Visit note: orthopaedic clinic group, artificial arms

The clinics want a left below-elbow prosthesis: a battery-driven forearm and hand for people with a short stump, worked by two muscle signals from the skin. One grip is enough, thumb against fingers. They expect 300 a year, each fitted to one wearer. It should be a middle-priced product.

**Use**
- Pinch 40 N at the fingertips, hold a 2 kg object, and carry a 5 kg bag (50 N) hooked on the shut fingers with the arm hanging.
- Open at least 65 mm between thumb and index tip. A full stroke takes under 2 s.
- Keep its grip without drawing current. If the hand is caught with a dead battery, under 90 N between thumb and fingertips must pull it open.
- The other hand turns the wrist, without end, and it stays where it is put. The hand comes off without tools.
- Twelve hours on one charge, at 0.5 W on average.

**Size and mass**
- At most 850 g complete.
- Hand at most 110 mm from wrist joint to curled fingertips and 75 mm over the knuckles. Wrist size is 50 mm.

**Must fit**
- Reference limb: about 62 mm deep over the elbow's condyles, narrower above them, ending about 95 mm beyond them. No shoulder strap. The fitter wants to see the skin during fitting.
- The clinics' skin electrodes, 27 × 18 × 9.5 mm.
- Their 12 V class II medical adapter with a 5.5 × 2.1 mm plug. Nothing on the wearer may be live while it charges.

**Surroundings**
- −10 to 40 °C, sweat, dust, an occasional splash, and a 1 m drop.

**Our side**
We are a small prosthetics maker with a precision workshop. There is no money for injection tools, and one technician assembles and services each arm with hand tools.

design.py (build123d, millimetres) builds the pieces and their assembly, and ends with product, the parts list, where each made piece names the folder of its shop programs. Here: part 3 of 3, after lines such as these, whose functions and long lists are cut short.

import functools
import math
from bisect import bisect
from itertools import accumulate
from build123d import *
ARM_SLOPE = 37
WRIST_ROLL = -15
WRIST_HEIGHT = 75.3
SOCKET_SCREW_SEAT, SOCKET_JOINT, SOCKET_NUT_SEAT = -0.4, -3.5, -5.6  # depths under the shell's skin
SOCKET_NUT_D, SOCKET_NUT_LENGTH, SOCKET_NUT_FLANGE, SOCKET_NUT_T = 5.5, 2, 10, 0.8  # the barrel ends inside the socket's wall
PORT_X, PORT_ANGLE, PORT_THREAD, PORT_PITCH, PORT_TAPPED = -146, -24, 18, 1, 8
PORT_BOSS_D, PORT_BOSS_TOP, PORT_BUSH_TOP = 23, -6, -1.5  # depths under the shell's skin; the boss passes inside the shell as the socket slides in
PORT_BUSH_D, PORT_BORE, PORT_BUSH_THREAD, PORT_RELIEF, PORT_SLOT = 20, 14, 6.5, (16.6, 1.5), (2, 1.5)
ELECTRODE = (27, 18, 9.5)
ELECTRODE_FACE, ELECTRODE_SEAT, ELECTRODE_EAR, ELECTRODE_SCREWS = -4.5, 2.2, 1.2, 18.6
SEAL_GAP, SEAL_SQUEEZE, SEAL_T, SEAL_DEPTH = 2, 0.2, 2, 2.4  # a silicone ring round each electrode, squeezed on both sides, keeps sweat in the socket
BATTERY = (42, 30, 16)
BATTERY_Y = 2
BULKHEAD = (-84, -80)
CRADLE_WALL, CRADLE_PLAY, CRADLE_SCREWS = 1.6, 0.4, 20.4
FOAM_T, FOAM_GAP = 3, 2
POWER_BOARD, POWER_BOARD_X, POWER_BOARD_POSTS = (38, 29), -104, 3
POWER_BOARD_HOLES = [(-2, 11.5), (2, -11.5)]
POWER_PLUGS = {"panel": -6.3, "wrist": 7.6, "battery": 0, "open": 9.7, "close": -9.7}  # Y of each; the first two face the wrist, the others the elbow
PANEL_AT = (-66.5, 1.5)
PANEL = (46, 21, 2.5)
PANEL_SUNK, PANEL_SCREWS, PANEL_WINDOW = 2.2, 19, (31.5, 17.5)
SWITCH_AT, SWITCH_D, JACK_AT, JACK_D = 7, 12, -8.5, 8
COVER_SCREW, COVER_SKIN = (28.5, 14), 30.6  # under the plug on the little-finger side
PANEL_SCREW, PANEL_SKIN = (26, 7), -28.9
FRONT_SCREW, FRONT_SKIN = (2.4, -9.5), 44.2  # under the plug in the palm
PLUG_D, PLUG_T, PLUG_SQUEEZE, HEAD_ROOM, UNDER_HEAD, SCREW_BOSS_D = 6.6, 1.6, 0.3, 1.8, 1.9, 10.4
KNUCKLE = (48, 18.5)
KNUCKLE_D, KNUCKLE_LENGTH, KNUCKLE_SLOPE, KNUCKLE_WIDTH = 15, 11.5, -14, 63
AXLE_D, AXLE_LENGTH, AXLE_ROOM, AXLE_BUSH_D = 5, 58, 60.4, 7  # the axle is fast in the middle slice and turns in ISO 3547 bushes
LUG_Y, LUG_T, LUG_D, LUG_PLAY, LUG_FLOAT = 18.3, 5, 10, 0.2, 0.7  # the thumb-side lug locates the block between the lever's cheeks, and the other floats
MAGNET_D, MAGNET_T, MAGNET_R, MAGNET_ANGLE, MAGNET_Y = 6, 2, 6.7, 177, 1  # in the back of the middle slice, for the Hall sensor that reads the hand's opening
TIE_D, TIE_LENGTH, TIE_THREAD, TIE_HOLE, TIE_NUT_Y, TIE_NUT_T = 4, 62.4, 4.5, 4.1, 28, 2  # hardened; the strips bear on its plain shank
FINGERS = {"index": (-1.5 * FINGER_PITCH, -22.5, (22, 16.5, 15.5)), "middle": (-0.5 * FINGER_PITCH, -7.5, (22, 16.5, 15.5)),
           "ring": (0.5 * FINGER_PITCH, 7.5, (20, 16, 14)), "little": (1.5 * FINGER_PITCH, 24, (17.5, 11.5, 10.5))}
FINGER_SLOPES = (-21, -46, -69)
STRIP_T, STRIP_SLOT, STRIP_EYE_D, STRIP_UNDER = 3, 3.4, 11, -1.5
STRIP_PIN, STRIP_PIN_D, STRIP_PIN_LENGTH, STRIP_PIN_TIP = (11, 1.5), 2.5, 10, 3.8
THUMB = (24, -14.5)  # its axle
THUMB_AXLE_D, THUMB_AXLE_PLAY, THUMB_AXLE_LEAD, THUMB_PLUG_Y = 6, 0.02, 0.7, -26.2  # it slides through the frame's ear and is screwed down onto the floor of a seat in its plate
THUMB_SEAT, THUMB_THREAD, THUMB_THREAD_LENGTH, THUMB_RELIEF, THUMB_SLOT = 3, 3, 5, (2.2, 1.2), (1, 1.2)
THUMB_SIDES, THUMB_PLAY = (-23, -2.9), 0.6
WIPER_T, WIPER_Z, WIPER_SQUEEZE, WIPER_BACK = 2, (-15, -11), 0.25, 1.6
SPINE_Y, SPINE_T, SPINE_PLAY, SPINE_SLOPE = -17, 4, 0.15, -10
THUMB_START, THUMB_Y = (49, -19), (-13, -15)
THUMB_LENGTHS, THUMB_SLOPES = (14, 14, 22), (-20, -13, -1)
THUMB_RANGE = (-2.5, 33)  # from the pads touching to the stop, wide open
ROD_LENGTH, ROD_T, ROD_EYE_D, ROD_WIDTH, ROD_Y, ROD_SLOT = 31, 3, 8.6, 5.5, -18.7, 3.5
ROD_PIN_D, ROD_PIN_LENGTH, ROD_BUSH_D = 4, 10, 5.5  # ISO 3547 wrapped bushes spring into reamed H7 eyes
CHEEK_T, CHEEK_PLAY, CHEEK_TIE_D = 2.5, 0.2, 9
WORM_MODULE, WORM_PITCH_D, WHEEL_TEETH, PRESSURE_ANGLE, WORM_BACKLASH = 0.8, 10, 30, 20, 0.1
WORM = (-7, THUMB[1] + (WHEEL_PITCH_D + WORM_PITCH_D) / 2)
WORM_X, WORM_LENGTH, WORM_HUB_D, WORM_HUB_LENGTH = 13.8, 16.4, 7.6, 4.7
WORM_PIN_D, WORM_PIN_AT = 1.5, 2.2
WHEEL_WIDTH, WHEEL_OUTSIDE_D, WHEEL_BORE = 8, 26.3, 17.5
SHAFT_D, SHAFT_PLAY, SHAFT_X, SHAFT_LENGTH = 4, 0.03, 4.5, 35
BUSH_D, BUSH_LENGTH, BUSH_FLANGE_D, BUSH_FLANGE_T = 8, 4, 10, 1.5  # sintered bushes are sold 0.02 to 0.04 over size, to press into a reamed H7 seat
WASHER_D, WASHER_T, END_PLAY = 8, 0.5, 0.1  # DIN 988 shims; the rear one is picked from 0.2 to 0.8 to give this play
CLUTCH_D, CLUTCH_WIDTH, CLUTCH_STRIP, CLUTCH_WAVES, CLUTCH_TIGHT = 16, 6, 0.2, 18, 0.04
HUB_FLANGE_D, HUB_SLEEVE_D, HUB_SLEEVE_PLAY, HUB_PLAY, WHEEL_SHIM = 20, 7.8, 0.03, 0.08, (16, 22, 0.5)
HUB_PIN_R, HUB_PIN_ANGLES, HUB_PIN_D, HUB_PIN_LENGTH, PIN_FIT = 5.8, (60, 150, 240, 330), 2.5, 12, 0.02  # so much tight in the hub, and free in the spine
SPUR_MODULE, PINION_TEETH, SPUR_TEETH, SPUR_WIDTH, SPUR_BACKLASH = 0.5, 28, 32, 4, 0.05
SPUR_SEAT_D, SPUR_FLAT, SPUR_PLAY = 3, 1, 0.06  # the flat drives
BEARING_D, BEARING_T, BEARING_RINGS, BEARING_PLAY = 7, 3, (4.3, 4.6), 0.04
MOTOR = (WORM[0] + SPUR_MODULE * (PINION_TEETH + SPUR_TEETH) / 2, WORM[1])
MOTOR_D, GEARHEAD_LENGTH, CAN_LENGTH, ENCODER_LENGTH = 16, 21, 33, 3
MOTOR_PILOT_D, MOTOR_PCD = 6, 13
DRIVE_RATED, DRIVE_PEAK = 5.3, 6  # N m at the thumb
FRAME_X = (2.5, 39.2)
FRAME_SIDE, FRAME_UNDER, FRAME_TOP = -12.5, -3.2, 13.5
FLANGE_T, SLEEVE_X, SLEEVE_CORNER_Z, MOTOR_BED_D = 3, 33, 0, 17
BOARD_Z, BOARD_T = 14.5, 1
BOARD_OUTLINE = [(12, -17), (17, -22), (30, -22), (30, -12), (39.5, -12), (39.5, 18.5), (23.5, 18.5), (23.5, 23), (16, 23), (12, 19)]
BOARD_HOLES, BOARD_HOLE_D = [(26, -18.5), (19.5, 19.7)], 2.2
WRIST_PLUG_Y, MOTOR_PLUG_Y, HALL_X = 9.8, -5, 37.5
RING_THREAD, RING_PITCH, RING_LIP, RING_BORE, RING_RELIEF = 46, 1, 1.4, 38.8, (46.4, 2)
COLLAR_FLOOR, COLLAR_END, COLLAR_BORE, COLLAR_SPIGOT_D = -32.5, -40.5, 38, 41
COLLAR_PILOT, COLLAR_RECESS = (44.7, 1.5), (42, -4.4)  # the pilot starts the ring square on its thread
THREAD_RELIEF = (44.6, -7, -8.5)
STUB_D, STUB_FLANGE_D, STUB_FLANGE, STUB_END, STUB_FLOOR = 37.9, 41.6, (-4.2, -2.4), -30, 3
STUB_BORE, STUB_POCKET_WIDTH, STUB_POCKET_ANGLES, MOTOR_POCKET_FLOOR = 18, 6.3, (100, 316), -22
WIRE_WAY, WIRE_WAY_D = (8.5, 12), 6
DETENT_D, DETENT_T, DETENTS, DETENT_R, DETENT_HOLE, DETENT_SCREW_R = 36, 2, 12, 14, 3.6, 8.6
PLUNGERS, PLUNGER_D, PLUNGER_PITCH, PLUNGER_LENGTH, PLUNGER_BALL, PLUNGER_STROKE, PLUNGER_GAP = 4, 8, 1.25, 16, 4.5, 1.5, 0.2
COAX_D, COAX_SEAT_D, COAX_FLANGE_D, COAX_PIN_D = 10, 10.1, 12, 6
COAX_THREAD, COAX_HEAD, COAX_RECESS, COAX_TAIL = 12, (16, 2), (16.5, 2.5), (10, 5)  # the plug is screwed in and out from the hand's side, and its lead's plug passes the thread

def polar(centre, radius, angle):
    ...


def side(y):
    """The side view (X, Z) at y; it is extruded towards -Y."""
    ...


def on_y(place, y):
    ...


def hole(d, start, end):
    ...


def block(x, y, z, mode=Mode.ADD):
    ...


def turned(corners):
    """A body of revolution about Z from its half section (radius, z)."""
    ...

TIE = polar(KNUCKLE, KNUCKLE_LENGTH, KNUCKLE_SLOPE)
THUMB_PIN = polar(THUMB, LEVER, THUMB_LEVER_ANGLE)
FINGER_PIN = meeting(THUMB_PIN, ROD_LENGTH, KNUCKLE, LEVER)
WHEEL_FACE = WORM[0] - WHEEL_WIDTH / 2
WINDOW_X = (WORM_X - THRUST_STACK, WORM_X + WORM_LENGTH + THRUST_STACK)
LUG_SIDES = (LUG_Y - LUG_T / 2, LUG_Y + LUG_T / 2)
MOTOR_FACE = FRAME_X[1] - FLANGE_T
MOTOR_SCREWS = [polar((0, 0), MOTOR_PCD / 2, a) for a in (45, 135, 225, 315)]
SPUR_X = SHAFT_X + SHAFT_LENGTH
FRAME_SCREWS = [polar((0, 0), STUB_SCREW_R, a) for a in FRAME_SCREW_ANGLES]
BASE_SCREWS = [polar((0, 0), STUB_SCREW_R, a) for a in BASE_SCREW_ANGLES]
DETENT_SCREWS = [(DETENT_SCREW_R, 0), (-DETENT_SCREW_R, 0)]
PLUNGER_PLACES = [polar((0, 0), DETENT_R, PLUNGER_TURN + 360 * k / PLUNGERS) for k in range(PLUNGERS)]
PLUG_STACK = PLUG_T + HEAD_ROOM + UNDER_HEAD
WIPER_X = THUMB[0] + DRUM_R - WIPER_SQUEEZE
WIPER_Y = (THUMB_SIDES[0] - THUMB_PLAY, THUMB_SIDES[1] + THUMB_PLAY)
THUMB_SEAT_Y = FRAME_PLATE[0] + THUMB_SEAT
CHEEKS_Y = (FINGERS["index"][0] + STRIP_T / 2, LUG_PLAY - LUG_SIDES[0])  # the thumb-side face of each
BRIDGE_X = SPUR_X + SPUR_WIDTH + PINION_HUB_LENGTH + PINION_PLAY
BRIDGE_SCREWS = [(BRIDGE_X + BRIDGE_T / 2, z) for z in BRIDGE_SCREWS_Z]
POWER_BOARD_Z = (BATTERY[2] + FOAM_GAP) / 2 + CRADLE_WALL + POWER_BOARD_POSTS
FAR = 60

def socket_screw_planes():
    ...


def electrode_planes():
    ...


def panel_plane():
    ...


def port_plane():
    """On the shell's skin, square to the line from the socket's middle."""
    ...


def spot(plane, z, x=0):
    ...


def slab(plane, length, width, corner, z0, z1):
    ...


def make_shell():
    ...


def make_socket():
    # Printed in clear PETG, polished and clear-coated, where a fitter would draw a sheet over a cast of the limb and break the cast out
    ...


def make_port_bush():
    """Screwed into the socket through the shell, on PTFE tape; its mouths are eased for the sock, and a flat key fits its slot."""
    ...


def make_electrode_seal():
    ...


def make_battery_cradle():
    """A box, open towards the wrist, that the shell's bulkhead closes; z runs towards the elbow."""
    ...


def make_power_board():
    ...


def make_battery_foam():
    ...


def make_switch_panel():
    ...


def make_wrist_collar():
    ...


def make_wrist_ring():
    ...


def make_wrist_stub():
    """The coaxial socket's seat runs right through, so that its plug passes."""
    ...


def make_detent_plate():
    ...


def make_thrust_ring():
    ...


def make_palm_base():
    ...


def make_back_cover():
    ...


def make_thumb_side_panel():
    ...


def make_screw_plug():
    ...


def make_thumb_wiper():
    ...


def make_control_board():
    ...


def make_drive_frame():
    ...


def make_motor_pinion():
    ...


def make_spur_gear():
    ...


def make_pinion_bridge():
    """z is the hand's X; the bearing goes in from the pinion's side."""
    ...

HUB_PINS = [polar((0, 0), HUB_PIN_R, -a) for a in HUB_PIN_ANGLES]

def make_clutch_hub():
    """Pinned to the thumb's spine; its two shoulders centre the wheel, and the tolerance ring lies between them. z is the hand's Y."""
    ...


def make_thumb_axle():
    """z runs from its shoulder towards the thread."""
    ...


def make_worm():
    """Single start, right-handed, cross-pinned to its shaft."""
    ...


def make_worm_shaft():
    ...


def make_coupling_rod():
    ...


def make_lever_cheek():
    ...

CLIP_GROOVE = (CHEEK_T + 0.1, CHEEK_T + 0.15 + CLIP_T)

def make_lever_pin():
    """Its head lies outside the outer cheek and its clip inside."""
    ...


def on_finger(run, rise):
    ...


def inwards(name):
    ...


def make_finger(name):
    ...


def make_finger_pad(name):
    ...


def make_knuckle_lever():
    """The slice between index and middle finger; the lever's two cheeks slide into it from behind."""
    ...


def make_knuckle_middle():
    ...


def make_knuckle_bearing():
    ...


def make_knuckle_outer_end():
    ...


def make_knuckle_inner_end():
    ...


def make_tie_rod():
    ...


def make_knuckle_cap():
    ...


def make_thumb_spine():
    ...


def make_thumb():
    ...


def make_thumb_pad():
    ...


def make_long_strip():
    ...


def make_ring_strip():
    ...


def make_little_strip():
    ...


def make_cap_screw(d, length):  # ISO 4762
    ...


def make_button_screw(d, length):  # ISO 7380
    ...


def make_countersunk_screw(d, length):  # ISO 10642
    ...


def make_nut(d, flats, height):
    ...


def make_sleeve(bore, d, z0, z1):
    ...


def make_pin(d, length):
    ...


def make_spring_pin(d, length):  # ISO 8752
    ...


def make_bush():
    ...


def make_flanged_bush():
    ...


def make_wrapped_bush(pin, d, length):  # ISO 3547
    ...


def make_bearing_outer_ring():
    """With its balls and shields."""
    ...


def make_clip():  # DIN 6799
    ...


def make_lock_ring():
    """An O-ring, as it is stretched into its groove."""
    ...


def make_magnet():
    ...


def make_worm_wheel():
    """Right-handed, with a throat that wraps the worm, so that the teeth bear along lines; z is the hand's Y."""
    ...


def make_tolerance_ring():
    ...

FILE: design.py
def make_socket_nut():
    flange, barrel = SOCKET_NUT_FLANGE / 2, SOCKET_NUT_D / 2
    return turned([(2, -SOCKET_NUT_T), (flange - 0.4, -SOCKET_NUT_T), (flange, -0.3), (flange, 0), (barrel, 0), (barrel, SOCKET_NUT_LENGTH), (2, SOCKET_NUT_LENGTH)])


MOTOR_LENGTH = GEARHEAD_LENGTH + CAN_LENGTH + ENCODER_LENGTH
MOTOR_SHAFT_END = BRIDGE_X + BEARING_T + 0.3 - MOTOR_FACE


def make_gearmotor():
    r, pilot, shaft = MOTOR_D / 2, MOTOR_PILOT_D / 2 - 0.02, SPUR_SEAT_D / 2 + 0.02
    can = -GEARHEAD_LENGTH - CAN_LENGTH
    with BuildPart() as motor:
        add(turned([(0, -6), (shaft, -6), (shaft, 1.5), (pilot, 1.5), (pilot, 0), (r, 0), (r, -GEARHEAD_LENGTH), (r - 0.2, -GEARHEAD_LENGTH),
                    (r - 0.2, can), (r - 0.6, can), (r - 0.6, -MOTOR_LENGTH), (0, -MOTOR_LENGTH)]))
        for at in MOTOR_SCREWS:
            hole(2, (*at, 0), (*at, -4))
    return motor.part


def make_gearmotor_shaft():
    with BuildPart() as shaft:
        add(Pos(0, 0, -5.9) * make_pin(SPUR_SEAT_D, MOTOR_SHAFT_END + 5.9))
        block((SPUR_FLAT, 3), (-3, 3), (SPUR_X - MOTOR_FACE, FAR), Mode.SUBTRACT)
    return shaft.part


def make_plunger_body():
    r, ball = PLUNGER_D / 2, PLUNGER_BALL / 2
    with BuildPart() as body:
        add(turned([(0, -PLUNGER_LENGTH), (r - 0.6, -PLUNGER_LENGTH), (r, 0.6 - PLUNGER_LENGTH), (r, -0.6), (r - 0.6, 0), (ball - 0.03, 0),
                    (ball - 0.03, -0.27), (ball + 0.05, -0.27), (ball + 0.05, -9.9), (0, -9.9)]))
        block((-r, r), (-0.6, 0.6), (-PLUNGER_LENGTH, 1.5 - PLUNGER_LENGTH), Mode.SUBTRACT)
    return body.part


def make_plunger_ball():
    with BuildPart() as ball:
        with Locations((0, 0, PLUNGER_STROKE - PLUNGER_BALL / 2)):
            Sphere(PLUNGER_BALL / 2)
    return ball.part


DETENT_FACE = STUB_END - DETENT_T
COAX_SEAT_Z = COLLAR_FLOOR - COAX_RECESS[1] - COLLAR_END
BALL_SEAT = math.sqrt(PLUNGER_BALL ** 2 - DETENT_HOLE ** 2) / 2  # from the plate to the centre of a ball in its hole


def make_coaxial_socket():
    r, flange, bore, length = COAX_D / 2, COAX_FLANGE_D / 2, COAX_PIN_D / 2 + 0.04, MOTOR_POCKET_FLOOR - STUB_END
    return turned([(bore + 0.4, 0), (flange, 0), (flange, 1), (r, 1), (r, length - 0.4), (r - 0.4, length), (0, length), (0, length - 1), (bore, length - 1), (bore, 0.4)])


def make_coaxial_plug():
    """Its pin carries four contact rings, its head two holes for a pin spanner; its lead is potted into its tail."""
    pin, thread, head, (d, length) = COAX_PIN_D / 2, COAX_THREAD / 2, COAX_HEAD[0] / 2, COAX_TAIL
    seat, tip = COAX_SEAT_Z, MOTOR_POCKET_FLOOR - COLLAR_END - 1.5
    top = seat + COAX_HEAD[1]
    rings = [p for z in (tip - 5, tip - 3.5, tip - 2) for p in ((pin, z), (pin - 0.2, z), (pin - 0.2, z + 0.4), (pin, z + 0.4))]
    with BuildPart() as plug:
        add(turned([(0, -length), (d / 2, -length), (d / 2, 0), (thread, 0), (thread, seat), (head, seat), (head, top), (pin, top), *rings, (pin, tip - 0.6), (pin - 0.6, tip), (0, tip)]))
        chamfer(plug.edges().filter_by(GeomType.CIRCLE).sort_by(Axis.Z)[0], 1)
        for x in (-thread, thread):
            hole(2, (x, 0, top - 1.5), (x, 0, top))
    return plug.part

def make_electrode():
    length, width, height = ELECTRODE
    with BuildPart() as electrode:
        add(slab(Plane.XY, length, width, 3, ELECTRODE_FACE + 0.4, ELECTRODE_FACE + height))
        chamfer(electrode.edges().group_by(Axis.Z)[-1], 1.2)
        with BuildSketch(Plane.XY.offset(ELECTRODE_FACE)):  # three contacts
            with GridLocations(9, 1, 3, 1):
                RectangleRounded(5, 13, 1.5)
        extrude(amount=0.5)
        with BuildSketch(Plane.XY.offset(ELECTRODE_SEAT)):  # elastic ears
            SlotCenterToCenter(2 * ELECTRODE_SCREWS, 6)
            with Locations((ELECTRODE_SCREWS, 0), (-ELECTRODE_SCREWS, 0)):
                Circle(1.15, mode=Mode.SUBTRACT)
        extrude(amount=ELECTRODE_EAR)
    return electrode.part


def make_battery():
    with BuildPart() as pack:
        with BuildSketch():
            RectangleRounded(BATTERY[1], BATTERY[2], 2.5)
        extrude(amount=BATTERY[0])
    return pack.part


def make_power_switch():
    r = SWITCH_D / 2
    with BuildPart() as switch:
        add(turned([(0, 1.5), (r - 1.6, 1.5), (r - 1.6, 1), (r - 1.3, 1), (r - 1.3, 1.5), (r, 1.5), (r + 1, 0.6), (r + 1, 0), (r, 0), (r, -10), (r - 1, -10), (r - 1, -15), (0, -15)]))
        for y in (-2.5, 2.5):
            block((-1, 1), (y - 0.2, y + 0.2), (-19, -15))
    return switch.part


def make_charge_socket():
    r = JACK_D / 2
    return turned([(0, 1), (1, 1), (1, -7), (2.85, -7), (2.85, 2), (r + 1, 2), (r + 1, 0), (r, 0), (r, -8), (3.25, -8), (3.25, -13), (0, -13)])


# ---------------------------------------------------------------- places

ARM = Location(Plane((0, 0, WRIST_HEIGHT), (-math.cos(math.radians(ARM_SLOPE)), 0, -math.sin(math.radians(ARM_SLOPE))), (0, -1, 0)))
HAND = ARM * Rot(WRIST_ROLL, 0, 0)
X, Y, Z = Vector(1, 0, 0), Vector(0, 1, 0), Vector(0, 0, 1)


def facing(point, way, turn=0):
    """The place of a round piece whose z points along way."""
    return Location(Plane(Vector(point), Y if abs(way.X) > 0.5 else X, way)) * Rot(0, 0, turn)


def point(frame, *at):
    return [round(v, 4) for v in (frame * Pos(*at)).position]


def way(frame, direction):
    return [round(v, 6) for v in (frame * Pos(direction)).position - frame.position]


if __name__ == "__main__":
    screws, electrodes = [ARM * Location(p) for p in socket_screw_planes()], [ARM * Location(p) for p in electrode_planes()]
    panel, port, cradle = ARM * Location(panel_plane()), ARM * Location(port_plane()), ARM * facing((BULKHEAD[0], BATTERY_Y, 0), -X)
    ears = [e * Pos(x, 0, ELECTRODE_SEAT) for e in electrodes for x in (-ELECTRODE_SCREWS, ELECTRODE_SCREWS)]
    power = ARM * Pos(POWER_BOARD_X, BATTERY_Y, POWER_BOARD_Z)
    wheel = HAND * facing(on_y(THUMB, WHEEL_FACE), Y)
    motor = HAND * facing((MOTOR_FACE, *MOTOR), X)
    rotor, bridge = motor * Rot(0, 0, 90 + 180 / PINION_TEETH), HAND * facing((BRIDGE_X, *MOTOR), X)
    magnet = HAND * facing(on_y(polar(KNUCKLE, MAGNET_R - MAGNET_T, MAGNET_ANGLE), MAGNET_Y), Vector(on_y(polar((0, 0), 1, MAGNET_ANGLE), 0)))
    side_screws = [HAND * facing(on_y(COVER_SCREW, COVER_SKIN), Y), HAND * facing(on_y(PANEL_SCREW, PANEL_SKIN), -Y)]
    front_screw = HAND * facing((FRONT_SKIN, *FRONT_SCREW), X)
    rod = HAND * facing(on_y(THUMB_PIN, ROD_Y + ROD_T / 2), -Y, math.degrees(math.atan2(FINGER_PIN[1] - THUMB_PIN[1], FINGER_PIN[0] - THUMB_PIN[0])))
    strip_place = lambda name: HAND * Location(side(FINGERS[name][0] + STRIP_T / 2))
    bush, strip, plug, cap = make_bush(), make_long_strip(), make_screw_plug(), make_knuckle_cap()
    insert_m3, insert_m2, ball = make_sleeve(3, 4, -4, 0), make_sleeve(2, 3, -3, 0), make_plunger_ball()
    cap_m3, cap_m2, sunk_m2 = make_cap_screw(3, 8), make_cap_screw(2, 4), make_countersunk_screw(2, 6)
    assembly = Compound(children=[
        ARM * make_socket(),  # Socket-1
        ARM * make_shell(),  # Shell-1
        *[s * Pos(0, 0, SOCKET_SCREW_SEAT) * make_button_screw(4, 6) for s in screws],  # Socket screw
        *[s * Pos(0, 0, SOCKET_NUT_SEAT) * make_socket_nut() for s in screws],  # Socket nut
        port * Pos(0, 0, PORT_BOSS_TOP) * make_port_bush(),  # Port bush-1
        *[e * make_electrode() for e in electrodes],  # Electrode
        *[e * Pos(0, 0, ELECTRODE_SEAT - SEAL_DEPTH) * make_electrode_seal() for e in electrodes],  # Electrode seal
        *[e * insert_m2 for e in ears],  # Insert M2
        *[e * Pos(0, 0, ELECTRODE_EAR) * cap_m2 for e in ears],  # Screw M2
        cradle * make_battery_cradle(),  # Battery cradle-1
        cradle * Pos(0, FOAM_GAP / 2, CRADLE_PLAY / 2) * make_battery(),  # Battery-1
        cradle * Location(Plane((0, -(BATTERY[2] + FOAM_GAP) / 2, BATTERY[0] / 2), Z, Y)) * make_battery_foam(),  # Battery foam-1
        *[cradle * Pos(y, 0, 0) * insert_m3 for y in (-CRADLE_SCREWS, CRADLE_SCREWS)],  # Insert M3
        *[cradle * Pos(y, 0, 3) * cap_m3 for y in (-CRADLE_SCREWS, CRADLE_SCREWS)],  # Screw M3
        panel * make_switch_panel(),  # Switch panel-1
        panel * Pos(SWITCH_AT, 0, 0) * make_power_switch(),  # Power switch-1
        panel * Pos(SWITCH_AT, 0, -PANEL[2] - 2) * make_nut(SWITCH_D, 14, 2),  # Switch nut-1
        panel * Pos(JACK_AT, 0, 0) * make_charge_socket(),  # Charge socket-1
        panel * Pos(JACK_AT, 0, -PANEL[2] - 2) * make_nut(JACK_D, 11, 2),  # Charge socket nut-1
        *[panel * Pos(x, 0, -PANEL[2]) * insert_m2 for x in (-PANEL_SCREWS, PANEL_SCREWS)],  # Insert M2
        *[panel * Pos(x, 0, 0) * sunk_m2 for x in (-PANEL_SCREWS, PANEL_SCREWS)],  # Countersunk screw
        HAND * facing((0, 0, 0), X) * make_wrist_collar(),  # Wrist collar-1
        HAND * facing((0, 0, 0), X) * make_wrist_ring(),  # Ribbed wrist ring-1
        HAND * facing((STUB_FLANGE[1], 0, 0), X) * make_thrust_ring(),  # Thrust ring-1
        HAND * facing((sum(THREAD_RELIEF[1:]) / 2, 0, 0), X) * make_lock_ring(),  # Wrist O-ring-1
        HAND * facing((COLLAR_END, 0, 0), X) * make_coaxial_plug(),  # Coaxial plug-1
        *[HAND * facing((DETENT_FACE - PLUNGER_GAP, *at), X) * make_plunger_body() for at in PLUNGER_PLACES],  # Ball plunger
        *[HAND * facing((DETENT_FACE - BALL_SEAT + PLUNGER_BALL / 2 - PLUNGER_STROKE, *at), X) * ball for at in PLUNGER_PLACES],  # Plunger ball
        HAND * facing((0, 0, 0), X) * make_wrist_stub(),  # Wrist stub-1
        HAND * facing((STUB_END, 0, 0), X) * make_coaxial_socket(),  # Coaxial socket-1
        HAND * facing((STUB_END, 0, 0), -X) * make_detent_plate(),  # Detent plate-1
        *[HAND * facing((DETENT_FACE, *at), -X) * sunk_m2 for at in DETENT_SCREWS],  # Countersunk screw
        *[HAND * facing((FRAME_X[0] - STUB_FLOOR, *at), -X) * cap_m3 for at in FRAME_SCREWS + BASE_SCREWS],  # Screw M3
        HAND * make_palm_base(),  # Palm base-1
        HAND * make_back_cover(),  # Back cover-1
        HAND * make_thumb_side_panel(),  # Side panel-1
        *[HAND * facing((FRAME_X[0], *at), -X) * insert_m3 for at in BASE_SCREWS],  # Insert M3
        *[s * Pos(0, 0, -PLUG_STACK) * insert_m3 for s in side_screws[:1]],  # Insert M3
        *[s * Pos(0, 0, UNDER_HEAD - PLUG_STACK) * make_button_screw(3, 6) for s in side_screws],  # Cover screw
        front_screw * Pos(0, 0, UNDER_HEAD - PLUG_STACK) * make_button_screw(3, 6),  # Frame screw-1
        *[s * plug for s in (*side_screws, front_screw, HAND * facing(on_y(THUMB, THUMB_PLUG_Y), -Y))],  # Plug
        HAND * Pos(0, 0, BOARD_Z) * make_control_board(),  # Control board-1
        HAND * Pos(*BOARD_HOLES[0], FRAME_TOP) * make_sleeve(BOARD_HOLE_D, 4.5, 0, BOARD_Z - FRAME_TOP),  # Board spacer-1
        *[HAND * Pos(*at, BOARD_Z) * insert_m2 for at in BOARD_HOLES[1:]],  # Insert M2
        *[HAND * Pos(*at, BOARD_Z + BOARD_T) * make_cap_screw(2, 5) for at in BOARD_HOLES],  # Board screw
        power * make_power_board(),  # Power board-1
        *[power * Pos(*at, 0) * insert_m2 for at in POWER_BOARD_HOLES],  # Insert M2
        *[power * Pos(*at, BOARD_T) * cap_m2 for at in POWER_BOARD_HOLES],  # Screw M2
        HAND * make_drive_frame(),  # Drive frame-1
        motor * make_gearmotor(),  # Gearmotor-1
        rotor * make_gearmotor_shaft(),  # Gearmotor shaft-1
        *[motor * Pos(*at, FLANGE_T) * sunk_m2 for at in MOTOR_SCREWS],  # Countersunk screw
        rotor * Pos(0, 0, SPUR_X - MOTOR_FACE) * make_motor_pinion(),  # Motor pinion-1
        bridge * make_pinion_bridge(),  # Pinion bridge-1
        bridge * make_bearing_outer_ring(),  # Bearing outer ring-1
        bridge * make_sleeve(SPUR_SEAT_D, BEARING_RINGS[0], 0, BEARING_T),  # Bearing inner ring-1
        *[HAND * facing(on_y(at, LUG_SIDES[1]), Y) * make_cap_screw(2, 8) for at in BRIDGE_SCREWS],  # Bridge screw
        HAND * facing((SPUR_X, *WORM), X) * make_spur_gear(),  # Spur gear-1
        HAND * facing((SHAFT_X, *WORM), X) * make_worm_shaft(),  # Worm shaft-1
        HAND * facing((WORM_X, *WORM), X) * make_worm(),  # Worm-1
        HAND * facing((WORM_X + WORM_PIN_AT, WORM[0] + 4, WORM[1]), Y) * make_spring_pin(WORM_PIN_D, 8),  # Worm pin-1
        *[HAND * facing((x, *WORM), ahead) * make_flanged_bush() for x, ahead in zip(WINDOW_X, (X, -X))],  # Flanged bush
        *[HAND * facing((x, *WORM), -ahead) * Pos(0, 0, BUSH_LENGTH - BUSH_FLANGE_T + 0.2) * bush for x, ahead in zip(WINDOW_X, (X, -X))],  # Bush
        *[HAND * facing((x, *WORM), X) * make_sleeve(SHAFT_D + 0.1, WASHER_D, 0, WASHER_T) for x in (WORM_X - WASHER_T, WORM_X + WORM_LENGTH)],  # Thrust washer
        wheel * make_worm_wheel(),  # Worm wheel-1
        wheel * make_clutch_hub(),  # Clutch hub-1
        wheel * Pos(0, 0, (WHEEL_WIDTH - CLUTCH_WIDTH) / 2) * make_tolerance_ring(),  # Clutch ring-1
        *[wheel * Pos(*at, SPINE_Y - WHEEL_FACE) * make_pin(HUB_PIN_D, HUB_PIN_LENGTH) for at in HUB_PINS],  # Hub pin
        wheel * make_sleeve(*WHEEL_SHIM[:2], WHEEL_WIDTH, WHEEL_WIDTH + WHEEL_SHIM[2]),  # Wheel shim-1
        HAND * facing(on_y(THUMB, THUMB_SEAT_Y), Y) * make_thumb_axle(),  # Thumb axle-1
        HAND * facing((WIPER_X, sum(WIPER_Y) / 2, sum(WIPER_Z) / 2), X) * make_thumb_wiper(),  # Thumb wiper-1
        HAND * Location(side(SPINE_Y + SPINE_T)) * make_thumb_spine(),  # Thumb spine-1
        HAND * make_thumb(),  # Thumb-1
        HAND * make_thumb_pad(),  # Thumb pad-1
        rod * make_coupling_rod(),  # Coupling rod-1
        *[rod * Pos(x, 0, 0) * make_wrapped_bush(ROD_PIN_D, ROD_BUSH_D, ROD_T) for x in (0, ROD_LENGTH)],  # Rod bush
        HAND * facing(on_y(THUMB_PIN, THUMB_SIDES[0]), Y) * make_pin(ROD_PIN_D, ROD_PIN_LENGTH),  # Rod pin-1
        *[HAND * Location(side(y + CHEEK_T)) * make_lever_cheek() for y in CHEEKS_Y],  # Lever cheek
        HAND * facing(on_y(FINGER_PIN, CHEEKS_Y[0]), Y) * make_lever_pin(),  # Lever pin-1
        HAND * facing(on_y(FINGER_PIN, CHEEKS_Y[0] + CLIP_GROOVE[0]), Y, 90) * make_clip(),  # Lever clip-1
        magnet * make_magnet(),  # Magnet-1
        HAND * facing(on_y(KNUCKLE, -AXLE_LENGTH / 2), Y) * make_pin(AXLE_D, AXLE_LENGTH),  # Knuckle axle-1
        *[HAND * facing(on_y(KNUCKLE, s * LUG_SIDES[0]), Y * s) * make_wrapped_bush(AXLE_D, AXLE_BUSH_D, LUG_T) for s in (-1, 1)],  # Knuckle bush
        HAND * make_knuckle_inner_end(),  # Knuckle inner end-1
        HAND * make_knuckle_lever(),  # Knuckle lever-1
        HAND * make_knuckle_middle(),  # Knuckle middle-1
        HAND * make_knuckle_bearing(),  # Knuckle bearing-1
        HAND * make_knuckle_outer_end(),  # Knuckle outer end-1
        HAND * facing(on_y(TIE, 0), Y) * make_tie_rod(),  # Tie rod-1
        *[HAND * facing(on_y(TIE, s * TIE_NUT_Y), Y * s) * make_nut(TIE_D, 7, TIE_NUT_T) for s in (-1, 1)],  # Tie nut
        *[HAND * facing(on_y(TIE, s * KNUCKLE_WIDTH / 2), Y * s) * cap for s in (-1, 1)],  # Knuckle cap
        *[strip_place(name) * strip for name in ("index", "middle")],  # Long strip
        strip_place("ring") * make_ring_strip(),  # Ring strip-1
        strip_place("little") * make_little_strip(),  # Little strip-1
        *[HAND * facing(on_y(on_finger(*STRIP_PIN), y - inwards(name) * STRIP_PIN_TIP), Y * inwards(name)) * make_pin(STRIP_PIN_D, STRIP_PIN_LENGTH) for name, (y, _, _) in FINGERS.items()],  # Strip pin
        HAND * make_finger("index"),  # Index finger-1
        HAND * make_finger("middle"),  # Middle finger-1
        HAND * make_finger("ring"),  # Ring finger-1
        HAND * make_finger("little"),  # Little finger-1
        HAND * make_finger_pad("index"),  # Index finger pad-1
        HAND * make_finger_pad("middle"),  # Middle finger pad-1
        HAND * make_finger_pad("ring"),  # Ring finger pad-1
        HAND * make_finger_pad("little"),  # Little finger pad-1
    ])

    def copies(name, *numbers):
        return [f"{name}-{n}" for n in numbers]

    def made(name, material, finish, **more):
        return {name: {"folder": name.lower().replace(" ", "_"), "material": material, "finish": finish, **more}}

    def thread(male, d, pitch, start, end):
        return {"male": male, "d": d, "pitch": pitch, "from": list(start), "to": list(end)}

    def put(names, direction=None, travel=30, frame=HAND):
        step = {"put": [names] if isinstance(names, str) else names}
        return step if direction is None else {**step, "from": way(frame, direction), "travel": travel}

    def hinge(name, on, moves, at, axis, **more):
        return {"name": name, "type": "hinge", "on": on, "moves": moves, "at": point(HAND, *at), "axis": way(HAND, axis), **more}

    def cable(d, colour, body, *stations):
        return {"d": d, "finish": f"{colour} rubber", "through": [[body, point(frame, *at), way(frame, Vector(ahead).normalized())] for frame, at, ahead in stations]}

    PALE, FINGER_BLUE, GOLD = "#cbdcdf paint", "#b9cbe0 paint", "#c4bd8a paint"
    GEARMOTOR = "planetary gear motor 16 x 57 mm, coreless 10 W, brushed, 7.4 V, reinforced 100:1 gearhead, 140 rpm, 0.55 N m rated at 1.5 A, 0.62 N m at 1.7 A, stainless shaft in ball bearings for 45 N radial, with encoder"
    PLUNGER = "ball plunger M8 x 16, slot, stainless, 15 to 30 N"
    fingers = [f"{name.capitalize()} finger" for name in FINGERS]
    strips = ["Long strip-1", "Long strip-2", "Ring strip-1", "Little strip-1"]
    knuckles = [f"Knuckle {name}" for name in ("inner end", "lever", "middle", "bearing", "outer end")]
    plungers = range(1, PLUNGERS + 1)
    finger_way, tip_way, thumb_way, lever_way, spine_way = (
        Vector(on_y(polar((0, 0), 1, slope), 0)) for slope in (*FINGER_SLOPES[1:], THUMB_SLOPES[2], KNUCKLE_SLOPE + 180, SPINE_SLOPE + 180))
    board_plugs = BOARD_OUTLINE[0][0], BOARD_Z + BOARD_T + 1
    plug_face = COLLAR_END - COAX_TAIL[1]
    hub_pins = range(1, len(HUB_PINS) + 1)
    ball_out = PLUNGER_BALL / 2 - BALL_SEAT + PLUNGER_GAP
    power_plug = lambda name, end, y=0: (power, (end * POWER_BOARD[0] / 2, POWER_PLUGS[name] + y, BOARD_T + 1.5), X * -end)
    lead_off = lambda electrode: [(electrode, (x, 6, 3.5), X) for x in (ELECTRODE[0] / 2, ELECTRODE_SCREWS + 4)]

    def coil(radius, z, pitch, quarters):
        """Slack that lies wound over the switch, and ends heading for the elbow."""
        return [(ARM, (*polar((PANEL_AT[0] + 1, BATTERY_Y), radius, 90 * k), z + pitch * (k - 1) / 4), (*polar((0, 0), 1, 90 * k + 90), pitch / (2 * math.pi * radius)))
                for k in range(1 - quarters, 2)]

    def fold(s):
        """Slack that lies beside the cradle, and ends at the power board."""
        return [(ARM, (x, BATTERY_Y + s * y, z), ahead) for x, y, z, ahead in (
            (-122, 21, -7, X), (-97, 21, -7, X), (-92, 21, -2, Z), (-97, 21, 3, -X), (-130, 21, 5, (-1, 0, 0.2)), (-136, 15.5, 12, (0, -s, 1)))]

    product = {
        "name": "Myoelectric forearm prosthesis with single-grip hand",
        "yearly": 300,
        "pieces": {
            **made("Socket", "PETG", "clear", threads=[thread(False, PORT_THREAD, PORT_PITCH, *(tuple(spot(port_plane(), PORT_BOSS_TOP - z)) for z in (0, PORT_TAPPED)))]),
            **made("Port bush", "acetal (POM)", "white plastic", threads=[thread(True, PORT_THREAD, PORT_PITCH, (0, 0, -PORT_BUSH_THREAD), (0, 0, -PORT_RELIEF[1]))]),
            **made("Shell", "PA12", GOLD),
            **made("Switch panel", "PA12", "dark grey paint"),
            **made("Battery cradle", "PA12", "white plastic"),
            **made("Battery foam", "foam", "black foam"),
            **made("Electrode seal", "silicone", "#c3cdd8 rubber"),
            **made("Power board", "FR4", "green plastic"),
            **made("Wrist collar", "aluminium 6061-T6", "#8b8770 anodised aluminium",
                   threads=[thread(True, RING_THREAD, RING_PITCH, (0, 0, THREAD_RELIEF[1]), (0, 0, -RING_LIP - COLLAR_PILOT[1]))]),
            **made("Ribbed wrist ring", "aluminium 6061-T6", "#dcd9de anodised aluminium", threads=[thread(False, RING_THREAD, RING_PITCH, (0, 0, THREAD_RELIEF[1]), (0, 0, -RING_LIP - RING_RELIEF[1]))]),
            **made("Thrust ring", "PTFE", "white plastic"),
            **made("Wrist stub", "aluminium 6061-T6", "#4a4a48 anodised aluminium"),
            **made("Detent plate", "stainless steel 420", "hardened steel"),
            **made("Palm base", "PA12", PALE), **made("Back cover", "PA12", PALE), **made("Side panel", "PA12", PALE), **made("Plug", "silicone", "#cbdcdf rubber"),
            **made("Control board", "FR4", "green plastic"),
            **made("Drive frame", "aluminium 7075-T6", "anodised aluminium"),
            **made("Pinion bridge", "aluminium 7075-T6", "anodised aluminium"), **made("Thumb spine", "aluminium 7075-T6", "anodised aluminium"),
            **{k: v for name in ("Motor pinion", "Spur gear", "Worm shaft", "Worm", "Lever pin") for k, v in made(name, "stainless steel 420", "hardened steel").items()},
            **made("Thumb axle", "stainless steel 420", "hardened steel", threads=[thread(True, THUMB_THREAD, 0.5, (0, 0, THUMB_RELIEF[1]), (0, 0, THUMB_THREAD_LENGTH))]),
            **made("Thumb wiper", "felt", "grey felt"),
            **made("Clutch hub", "phosphor bronze", "bronze"),
            **made("Coupling rod", "stainless steel 304", "stainless steel"), **made("Lever cheek", "stainless steel 304", "stainless steel"),
            **made("Tie rod", "stainless steel 420", "hardened steel",
                   threads=[thread(True, TIE_D, 0.7, (0, 0, s * TIE_LENGTH / 2), (0, 0, s * (TIE_LENGTH / 2 - TIE_THREAD))) for s in (-1, 1)]),
            **made("Thumb", "PA12", FINGER_BLUE), **made("Thumb pad", "rubber NBR", "#c3cdd8 rubber"),
            **{k: v for name in (*knuckles, "Knuckle cap", *fingers) for k, v in made(name, "PA12", FINGER_BLUE).items()},
            **{k: v for name in fingers for k, v in made(name + " pad", "rubber NBR", "#c3cdd8 rubber").items()},
            **{k: v for name in ("Long", "Ring", "Little") for k, v in made(name + " strip", "stainless steel 304", "#6d7478 stainless steel").items()},
            "Gearmotor": {"bought": GEARMOTOR, "material": "steel", "finish": "steel", "grams": 56, "threads": [thread(False, 2, 0.4, (*at, 0), (*at, -4)) for at in MOTOR_SCREWS]},
            "Gearmotor shaft": {"bought": GEARMOTOR, "material": "hardened stainless steel 420", "finish": "steel", "grams": 1},
            "Bearing outer ring": {"bought": "BEARING 683", "finish": "stainless steel"},
            "Bearing inner ring": {"bought": "BEARING 683", "finish": "stainless steel"},
            "Bush": {"bought": "sintered bronze bush 4 x 8 x 4", "material": "sintered bronze SINT-A50, oil-soaked", "finish": "bronze", "grams": 1},
            "Rod bush": {"bought": "wrapped plain bush ISO 3547 4 x 5.5 x 3, bronze with a PTFE lining", "material": "bronze and PTFE", "finish": "bronze", "grams": 0.25},
            "Flanged bush": {"bought": "flanged sintered bronze bush 4 x 8 x 4, flange 10 x 1.5", "material": "sintered bronze SINT-A50, oil-soaked", "finish": "bronze", "grams": 1.3},
            "Knuckle bush": {"bought": "wrapped plain bush ISO 3547 5 x 7 x 5, bronze with a PTFE lining", "material": "bronze and PTFE", "finish": "bronze", "grams": 0.7},
            "Thrust washer": {"bought": "shim ring 4 x 8 x 0.5, DIN 988, hardened, stainless", "material": "hardened stainless steel 420", "finish": "hardened steel", "grams": 0.15},
            "Wheel shim": {"bought": "shim ring 16 x 22 x 0.5, DIN 988, stainless", "material": "stainless spring steel 301", "finish": "stainless steel", "grams": 0.7},
            # At the drive's peak the flanks bear 530 MPa by DIN 3996, where this bronze is allowed 660
            "Worm wheel": {"bought": "throated worm wheel, module 0.8, 30 teeth, for a right-hand single-start worm of 10, bore 17.5 H7", "material": "aluminium bronze CuAl10Ni5Fe4", "finish": "bronze", "grams": 14},
            "Clutch ring": {"bought": "tolerance ring 16 x 17.5 x 6 for torque limiters, greased, slips at 7 to 9 N m", "material": "stainless spring steel 301", "finish": "stainless steel", "grams": 0.6, "flexible": True},
            "Worm pin": {"bought": "slotted spring pin ISO 8752 1.5 x 8, heavy duty, martensitic stainless, 1.58 kN", "material": "hardened stainless steel 420", "finish": "stainless steel", "grams": 0.066, "flexible": True},
            "Knuckle axle": {"bought": "hardened and ground shaft 5 h6, stainless, cut to 58 +-0.2", "material": "hardened stainless steel 420", "finish": "stainless steel", "grams": 9},
            "Hub pin": {"bought": "hardened dowel pin ISO 8734 2.5 m6 x 12, stainless", "material": "hardened stainless steel 420", "finish": "stainless steel", "grams": 0.45},
            "Rod pin": {"bought": "hardened dowel pin ISO 8734 4 m6 x 10, stainless", "material": "hardened stainless steel 420", "finish": "stainless steel", "grams": 0.96},
            "Lever clip": {"bought": "DIN6799 3.2", "finish": "stainless steel"},
            "Magnet": {"bought": "MAGNET 6x2"},
            "Wrist O-ring": {"bought": "ORING 44x1", "material": "rubber NBR"},
            "Strip pin": {"bought": "grooved pin ISO 8740 2.5 x 10, stainless", "material": "stainless steel 303", "finish": "stainless steel", "grams": 0.38},
            "Ball plunger": {"bought": PLUNGER, "material": "stainless steel 303", "finish": "stainless steel", "grams": 4.79, "threads": [thread(True, PLUNGER_D, PLUNGER_PITCH, (0, 0, -PLUNGER_LENGTH), (0, 0, 0))]},
            "Plunger ball": {"bought": PLUNGER, "material": "hardened stainless steel 420", "finish": "hardened steel", "grams": 0.372},
            "Coaxial plug": {"bought": "coaxial wrist plug, 4 ways, 3 A, M12 x 1, fitted from the front, with lead and plug", "material": "PBT and gilt brass", "finish": "black plastic", "grams": 6,
                             "threads": [thread(True, COAX_THREAD, 1, (0, 0, 0), (0, 0, COAX_SEAT_Z))]},
            "Coaxial socket": {"bought": "coaxial wrist socket (slip ring), 4 ways, 3 A, with lead and plug", "material": "PBT and gilt bronze", "finish": "black plastic", "grams": 2},
            "Electrode": {"bought": "active myoelectrode 27 x 18 x 9.5, 4.8 to 8.4 V, with elastic ears and lead", "material": "ABS and titanium", "finish": "#8c8f94 plastic", "grams": 4.5},
            "Battery": {"bought": "lithium polymer battery 2S 803040, 7.4 V, 1 Ah, with protection, balancer, thermistor and keyed plug", "material": "lithium cells", "finish": "#2d5fa8 plastic", "grams": 44},
            "Power switch": {"bought": "latching push switch 12 mm, flat head, on-off, 3 A 24 V, IP65", "material": "stainless steel", "finish": "stainless steel", "grams": 7,
                             "threads": [thread(True, SWITCH_D, 0.75, (0, 0, 0), (0, 0, -10))]},
            "Switch nut": {"bought": "panel nut M12 x 0.75, 14 across flats", "material": "brass", "finish": "nickel", "grams": 1, "threads": [thread(False, SWITCH_D, 0.75, (0, 0, 0), (0, 0, 2))]},
            "Charge socket": {"bought": "JACK 5.5x2.1"},
            "Charge socket nut": {"bought": "panel nut M8 x 1, 11 across flats", "material": "brass", "finish": "nickel", "grams": 0.9, "threads": [thread(False, JACK_D, 1, (0, 0, 0), (0, 0, 2))]},
            # Screws, thumb axle, tie nuts and plungers go in with a dry thread-lock patch, which leaves PETG unharmed; the wrist ring is greased and done up by hand
            "Socket screw": {"bought": "ISO7380 M4x6", "finish": "stainless steel"},
            "Socket nut": {"bought": "flat flanged socket nut M4, flange 10, knurled barrel 5.5 x 2, stainless", "material": "stainless steel 304", "finish": "stainless steel", "grams": 0.55,
                           "threads": [thread(False, 4, 0.7, (0, 0, -SOCKET_NUT_T), (0, 0, SOCKET_NUT_LENGTH))]},
            "Tie nut": {"bought": "ISO4035 M4", "finish": "stainless steel"},
            "Cover screw": {"bought": "ISO7380 M3x6", "finish": "stainless steel"},
            "Frame screw": {"bought": "ISO7380 M3x6", "finish": "stainless steel"},
            "Screw M3": {"bought": "ISO4762 M3x8", "finish": "stainless steel"},
            "Screw M2": {"bought": "ISO4762 M2x4", "finish": "stainless steel"},
            "Board screw": {"bought": "ISO4762 M2x5", "finish": "stainless steel"},
            "Board spacer": {"bought": "nylon spacer 2.2 x 4.5 x 1, self-adhesive", "material": "PA6", "finish": "white plastic", "grams": 0.014},
            "Bridge screw": {"bought": "ISO4762 M2x8", "finish": "stainless steel"},
            "Countersunk screw": {"bought": "ISO10642 M2x6", "finish": "stainless steel"},
            "Insert M3": {"bought": "INSERT M3x4"},
            "Insert M2": {"bought": "INSERT M2x3"},
        },
        "bodies": {
            "forearm": ["Socket-1", "Shell-1"],
            "hand": ["Wrist stub-1", "Coaxial socket-1", "Detent plate-1", "Palm base-1", "Back cover-1", "Side panel-1", "Control board-1", "Drive frame-1", "Gearmotor-1",
                     "Thumb axle-1", "Frame screw-1", *copies("Countersunk screw", *range(3, 9)), *copies("Screw M3", 3, 4, 5, 6), *copies("Insert M3", 3, 4, 5), *copies("Plug", 1, 2, 3, 4),
                     "Insert M2-7", "Board spacer-1", "Pinion bridge-1", "Bearing outer ring-1", "Thumb wiper-1", *(c for name in ("Cover screw", "Board screw", "Bridge screw", "Bush", "Flanged bush", "Knuckle bush") for c in copies(name, 1, 2))],
            "thumb": ["Thumb-1", "Thumb spine-1", "Thumb pad-1", "Worm wheel-1", "Clutch hub-1", "Clutch ring-1", "Wheel shim-1", "Rod pin-1", *copies("Hub pin", *hub_pins)],
            "fingers": [*(f"{n}-1" for n in knuckles + fingers), *(f"{n} pad-1" for n in fingers), *strips, *copies("Strip pin", 1, 2, 3, 4),
                        "Knuckle axle-1", "Tie rod-1", "Tie nut-1", "Tie nut-2", *copies("Lever cheek", 1, 2), "Lever pin-1", "Lever clip-1", "Magnet-1", *copies("Knuckle cap", 1, 2)],
            "rod": ["Coupling rod-1", *copies("Rod bush", 1, 2)],
            "worm": ["Worm shaft-1", "Worm-1", "Worm pin-1", "Spur gear-1", *copies("Thrust washer", 1, 2)],
            "motor output": ["Gearmotor shaft-1", "Motor pinion-1", "Bearing inner ring-1"],
            **{f"ball {n}": [f"Plunger ball-{n}"] for n in plungers},
        },

        # Glues: epoxy for collar, coaxial socket and magnet, retaining compound for the spur gear, the pinion's bearing and the thumb's spine, contact glue for foam and felt, and silicone for the caps, which can be prised off.
        # The pads are of pale nitrile rubber, which takes glue, and are bonded all over their hollow side to the bare nylon with toughened cyanoacrylate.
        "joins": [
            ["Wrist collar-1", "Shell-1", "glue"], ["Battery foam-1", "Battery cradle-1", "glue"], ["Coaxial socket-1", "Wrist stub-1", "glue"],
            *([f"Socket nut-{n}", "Socket-1", "press"] for n in (1, 2, 3, 4)),
            *([f"Insert M2-{n}", host, "press"] for n, host in enumerate(["Socket-1"] * 4 + ["Shell-1"] * 2 + ["Palm base-1"] + ["Battery cradle-1"] * 2, 1)),
            *([f"Insert M3-{n}", host, "press"] for n, host in enumerate(["Shell-1"] * 2 + ["Palm base-1"] * 2 + ["Back cover-1"], 1)),
            *([f"Plug-{n}", host, "snap"] for n, host in enumerate(["Palm base-1", "Side panel-1", "Palm base-1", "Palm base-1"], 1)),
            *([f"{name}-{n}", "Drive frame-1", "press"] for name in ("Bush", "Flanged bush", "Knuckle bush") for n in (1, 2)), *([f"Rod bush-{n}", "Coupling rod-1", "press"] for n in (1, 2)),
            ["Bearing outer ring-1", "Pinion bridge-1", "glue"], ["Thumb wiper-1", "Palm base-1", "glue"], ["Magnet-1", "Knuckle middle-1", "glue"],
            ["Knuckle axle-1", "Knuckle middle-1", "press"], ["Spur gear-1", "Worm shaft-1", "glue"],
            ["Worm pin-1", "Worm-1", "press"], ["Worm pin-1", "Worm shaft-1", "press"],
            ["Clutch ring-1", "Clutch hub-1", "press"], ["Clutch ring-1", "Worm wheel-1", "press"],
            *([f"Hub pin-{n}", *host] for n in hub_pins for host in (("Clutch hub-1", "press"), ("Thumb spine-1", "glue"))), ["Clutch hub-1", "Thumb spine-1", "glue"],
            ["Rod pin-1", "Thumb spine-1", "press"], ["Rod pin-1", "Thumb-1", "press"], ["Lever clip-1", "Lever pin-1", "snap"], ["Thumb pad-1", "Thumb-1", "glue"],
            ["Knuckle cap-1", "Knuckle inner end-1", "glue"], ["Knuckle cap-2", "Knuckle outer end-1", "glue"],
            *([f"{name} pad-1", f"{name}-1", "glue"] for name in fingers),
            *([f"Strip pin-{n}", f"{name}-1", "press"] for n, name in enumerate(fingers, 1)),
        ],
        # The wrist turns without end. Fingers, rod, worm and motor output follow the thumb and end where it does. Gears, axles and the wrist's journal are greased.
        "joints": [
            hinge("wrist", "forearm", "hand", (STUB_END / 2, 0, 0), X, holds_by=["Plunger ball-1", "Detent plate-1"]),
            hinge("thumb", "hand", "thumb", on_y(THUMB, WORM[0]), Y, range=list(THUMB_RANGE)),
            hinge("fingers", "hand", "fingers", on_y(KNUCKLE, 0), -Y),
            hinge("rod", "thumb", "rod", on_y(THUMB_PIN, ROD_Y), Y),
            hinge("worm", "hand", "worm", (THUMB[0], *WORM), X),
            hinge("motor output", "hand", "motor output", (MOTOR_FACE, *MOTOR), X),
            *({"name": f"detent {n}", "type": "slide", "on": "forearm", "moves": f"ball {n}", "at": point(HAND, DETENT_FACE - BALL_SEAT, *at), "axis": way(HAND, -X),
               "range": [ball_out - PLUNGER_STROKE, ball_out]} for n, at in zip(plungers, PLUNGER_PLACES)),
        ],
        "stops": [{"joint": "thumb", "at": THUMB_RANGE[1], "between": ["Thumb spine-1", "Drive frame-1"]}],
        "loops": [{"between": ["rod", "fingers"], "at": point(HAND, *on_y(FINGER_PIN, ROD_Y)), "axis": way(HAND, Y)}],
        "couples": [{"follows": "worm", "drive": "thumb", "ratio": -WHEEL_TEETH, "between": ["Worm-1", "Worm wheel-1"]},
                    {"follows": "motor output", "drive": "worm", "ratio": -SPUR_TEETH / PINION_TEETH, "between": ["Motor pinion-1", "Spur gear-1"]}],
        "followers": [{"joint": f"detent {n}", "between": [f"Plunger ball-{n}", "Detent plate-1"], "toward": -1} for n in plungers],
        # 0.55 and 0.62 N m at the gearhead, 32:28 at 95% through the spur pair, 30:1 at 30% through the worm and its bearings.
        # A Hall sensor reads the finger block's own angle, beyond the clutch, so the controller knows the opening at power-up and after a slip, and slows down before each end.
        # It makes no homing run: the motor stands, and the grip holds, until a muscle signal comes. The encoder serves only for speed and stall.
        "drives": [{"joint": "thumb", "by": ["Gearmotor-1", "Gearmotor shaft-1"], "rated": DRIVE_RATED, "peak": DRIVE_PEAK, "speed": 24.5}],
        "tools": [{"on": "Thumb pad-1", "at": point(HAND, 93, THUMB_Y[1], -22.5), "payload_kg": 2}],
        # Supply: battery, 7.4 V (6.6 to 8.4), 1.8 A at most -> power board, 2 A resettable fuse -> power switch -> interlock MOSFET -> coaxial plug -> coaxial socket -> J1
        # Charging: 12 V class II medical adapter -> charge socket -> fuse, diode (the socket's pin is dead) -> LTC4079, 8.4 V, 0.15 A, which reads the pack's thermistor.
        # Any adapter of 9 to 19 V does no harm, and while one is plugged in the interlock keeps hand and electrodes off.
        # Motor rail: J1 -> 2 A resettable fuse -> polarity MOSFET -> MOSFET bridge, limited to 1.7 A -> J2 -> gearmotor. The power switch cuts it.
        # Under 6.8 V the controller warns by buzzing the motor, and under 6.6 V it obeys only the "open" signal.
        # 3.3 V rail, 20 mA: MCP1703 -> ATtiny1614, the DRV5055 Hall sensor on an analogue input and, through J2, the motor's encoder, whose two channels come back on J2
        # Electrodes: fed with 7.4 V, 1 mA each, through 1 k from the power board; their "open" and "close" signals pass the wrist to J1 and two analogue inputs
        # The forearm's leads are long enough to be plugged into the power board outside the shell's elbow end, and pay out again when socket and cradle are drawn.
        "cables": [
            *(cable(1.2, colour, "forearm", (ARM, (BULKHEAD[0] - BATTERY[0], BATTERY_Y + y, 0), -X), (ARM, (-128, BATTERY_Y + y, 0.4), (-1, 0, 0.5)),
                    (ARM, (-131.5, BATTERY_Y + y, 8), Z), power_plug("battery", -1, y)) for colour, y in (("red", -2), ("yellow", 0), ("black", 2))),
            *(cable(1.2, colour, "forearm", (panel, tag, -Z), *coil(10.5, 11 + 1.3 * k, 5.4, quarters), (ARM, (-77, 3 + k, 16.5), (-1, -1.2, 0)), power_plug("panel", 1, 2 * k - 3))
              for k, (colour, tag, quarters) in enumerate((("red", (SWITCH_AT, 2.5, -19), 8), ("red", (SWITCH_AT, -2.5, -19), 9), ("orange", (JACK_AT, 1.5, -13), 8), ("black", (JACK_AT, -1.5, -13), 7)))),
            cable(1.6, "black", "forearm", (HAND, (plug_face + 0.5, 0, 0), -X), *coil(6.5, 17, 3.6, 17), power_plug("wrist", 1)),
            cable(1.5, "grey", "forearm", *lead_off(electrodes[0]), (ARM, (-138, 22, 9), (0, 0.3, -1)), *fold(1), power_plug("open", -1)),
            cable(1.5, "grey", "forearm", *lead_off(electrodes[1]), *fold(-1), power_plug("close", -1)),
            cable(1.6, "black", "hand", (HAND, (MOTOR_POCKET_FLOOR, -2.5, 0), X), (HAND, (-6, -1, 6.5), (1, 0.2, 0.2)), (HAND, (2.5, 0.5, 7.8), (1, 0.2, 0.3)),
                  (HAND, (7, 5, 12), (0.5, 1, 0.9)), (HAND, (board_plugs[0], WRIST_PLUG_Y, board_plugs[1]), X)),
            cable(1.8, "red", "hand", (HAND, (MOTOR_FACE - MOTOR_LENGTH + 1.5, MOTOR[0] - 1, MOTOR[1] + 7.6), (1, 0, 0.7)), (HAND, (1, WIRE_WAY[0] - 1.2, WIRE_WAY[1] + 0.8), (1, -0.1, 0.1)),
                  (HAND, (7.5, 2, 14.8), (0.6, -1, 0.2)), (HAND, (board_plugs[0], MOTOR_PLUG_Y, board_plugs[1]), (1, -0.4, 0))),
        ],
        "order": [
            {"group": "socket", "steps": [
                put("Socket-1"), *({"put": [f"Socket nut-{n}"], "path": [way(s, Z * -14), way(ARM, Vector(-60, -15, 0))]} for n, s in enumerate(screws, 1)),
                *(step for n, e in enumerate(electrodes, 1) for step in (put(copies("Insert M2", 2 * n - 1, 2 * n), Z, 8, e), put(f"Electrode seal-{n}", Z, 8, e),
                                                                          put(f"Electrode-{n}", Z, 15, e), put(copies("Screw M2", 2 * n - 1, 2 * n), Z, 8, e)))]},
            {"group": "collar", "steps": [
                put("Wrist collar-1"), *(put([f"Ball plunger-{n}", f"Plunger ball-{n}"], -X, 20) for n in plungers)]},
            {"group": "panel", "steps": [
                put("Switch panel-1"), put("Power switch-1", Z, 25, panel), put("Switch nut-1", -Z, 20, panel), put("Charge socket-1", Z, 20, panel), put("Charge socket nut-1", -Z, 15, panel)]},
            {"group": "battery", "steps": [
                put("Battery cradle-1"), put(copies("Insert M2", 8, 9), Z, 10, ARM), put("Power board-1", Z, 10, ARM), put(copies("Screw M2", 5, 6), Z, 10, ARM),
                {"put": ["Battery foam-1"], "path": [way(cradle, Y * 2), way(cradle, Z * -45)]}, put("Battery-1", X, 50)]},
            {"group": "worm shaft", "steps": [put("Worm shaft-1"), put("Spur gear-1", X, 10)]},
            {"group": "bridge", "steps": [put("Pinion bridge-1"), put(["Bearing outer ring-1", "Bearing inner ring-1"], -X, 10)]},
            {"group": "drive", "steps": [
                put("Drive frame-1"), *({"put": [f"Flanged bush-{n}"], "path": [way(HAND, X * ahead), way(HAND, Y * 35)]} for n, ahead in ((1, 6), (2, -6))),
                put("Bush-1", -X, 15), put("Bush-2", X, 20), put("Knuckle bush-1", -Y, 10), put("Knuckle bush-2", Y, 10),
                put(copies("Thrust washer", 1, 2), Y, 35), put("Worm-1", Y, 35), put("@worm shaft", X, 50), put("Worm pin-1", -Y, 25),
                put(["Gearmotor-1", "Gearmotor shaft-1"], -X, 50), put(copies("Countersunk screw", 5, 6, 7, 8), X, 20), put("Motor pinion-1", X, 20),
                put("@bridge", X, 15), put(copies("Bridge screw", 1, 2), Y, 15)]},
            {"group": "clutch", "steps": [put("Clutch hub-1"), put("Clutch ring-1", Y, 10), put("Worm wheel-1", Y, 10), put(copies("Hub pin", *hub_pins), -Y, 10)]},
            {"group": "stub", "steps": [put("Wrist stub-1"), put("Coaxial socket-1", -X, 15)]},  # the plug goes through the open bore first, and its lead is laid beside the motor's bed
            {"group": "rod", "steps": [put("Coupling rod-1"), put(copies("Rod bush", 1, 2), Y, 10)]},
            {"group": "thumb", "steps": [
                put("Thumb-1"), put("Thumb pad-1", thumb_way, 15), put("Thumb spine-1", spine_way, 50), put("@rod", Z, 15),
                put("Rod pin-1", -Y, 15), put("@clutch", Y, 25), put("Wheel shim-1", Y, 5)]},  # an anvil backs the spine through the empty shroud; grease keeps the shim on its boss
            *({"group": name, "steps": [put(f"{finger}-1"), put(f"{finger} pad-1", tip_way, 15), put(strip, -finger_way, 30), put(f"Strip pin-{n}", Y * inwards(name), 15)]}
              for n, (name, finger, strip) in enumerate(zip(FINGERS, fingers, strips), 1)),
            {"group": "finger block", "steps": [
                put("Knuckle middle-1"), put("Magnet-1", Z, 10, magnet), put("@middle", -Y, 20), put("Knuckle lever-1", -Y, 20), put(copies("Lever cheek", 1, 2), lever_way, 30), put("@index", -Y, 20),
                put("@ring", Y, 20), put("Knuckle bearing-1", Y, 20), put("@little", Y, 20), put("Tie rod-1", Y, 70)]},
            {"group": "back cover", "steps": [put("Back cover-1"), put("Insert M3-5", Y, 10)]},
            {"group": "hand", "steps": [
                put("Palm base-1"), put(copies("Insert M3", 3, 4), -X, 10), put("Insert M2-7", Z, 10), put("Thumb wiper-1", -Z, 10),
                put("@drive", Z, 50), put("Frame screw-1", X, 15), put("Plug-3", X, 10),
                put("@thumb", -Z, 60), put("Thumb axle-1", -Y, 40), put("Plug-4", -Y, 10),
                put("@finger block", Z, 40), put("Knuckle axle-1", Y, 70), put("Lever pin-1", -Y, 20), put("Lever clip-1", Z, 15),
                put("Knuckle inner end-1", -Y, 15), put("Knuckle outer end-1", Y, 15), put("Tie nut-1", -Y, 10), put("Tie nut-2", Y, 10),
                put("Knuckle cap-1", -Y, 10), put("Knuckle cap-2", Y, 10),
                put("Ribbed wrist ring-1", -X, 20), put("Thrust ring-1", -X, 20), put("@stub", -X, 40), put(copies("Screw M3", 3, 4, 5, 6), -X, 40),
                put("Detent plate-1", -X, 10), put(copies("Countersunk screw", 3, 4), -X, 10),
                put("Board spacer-1", Z, 20), put("Control board-1", Z, 20), put(copies("Board screw", 1, 2), Z, 10),
                put("@back cover", Z, 40), put("Cover screw-1", Y, 15), put("Plug-1", Y, 10),
                {"put": ["Side panel-1"], "path": [way(HAND, Vector(-0.6, -1.2, 0.7)), way(HAND, Vector(0, -30, 20))]}, put("Cover screw-2", -Y, 15), put("Plug-2", -Y, 10)]},
            put("Shell-1"), put(copies("Insert M3", 1, 2), -X, 180), put(copies("Insert M2", 5, 6), Z, 10, panel),
            put("@collar", X, 50), put("Coaxial plug-1", X, 50), put("Wrist O-ring-1", X, 15), put("@panel", Z, 30, panel), put(copies("Countersunk screw", 1, 2), Z, 10, panel),
            put("@battery", -X, 180), put(copies("Screw M3", 1, 2), -X, 180), put("@socket", -X, 130),
            *(put(f"Socket screw-{n}", Z, 12, s) for n, s in enumerate(screws, 1)), put("Port bush-1", Z, 15, port),
            put("@hand", X, 45),
        ],
        "show": [{"move": {"thumb": THUMB_RANGE[1]}, "seconds": 1.4}, {"move": {"wrist": 90}, "seconds": 1}, {"move": {"thumb": THUMB_RANGE[0]}, "seconds": 1.5},
                 {"move": {"wrist": -60, "thumb": 25}, "seconds": 1.3}, {"move": {"wrist": 0, "thumb": 0}, "seconds": 1.1}],
        "tolerances": {"together": [["Thumb spine", "Clutch hub"]]},  # the spine sits on the hub's sleeve while the holes for their pins are drilled through both
        "stands": False,
        "mounted": ["Socket-1"],
        "carries": [{"on": ["Middle finger-1", "Ring finger-1"], "newtons": 50, "way": way(HAND, X)}],  # a bag hung on the shut fingers
        "spec": {"grams": 730, "volts": 7.4, "watts": 0.5, "run_hours": 12, "use": "held", "drop_mm": 1000, "celsius": [-10, 40],
                 "work": [{"drive": "thumb", "by": "motor", "out": "fingers", "travel": 35, "newtons": 40 * (70 + 56), "rated": 1000 * DRIVE_RATED}]},
    }
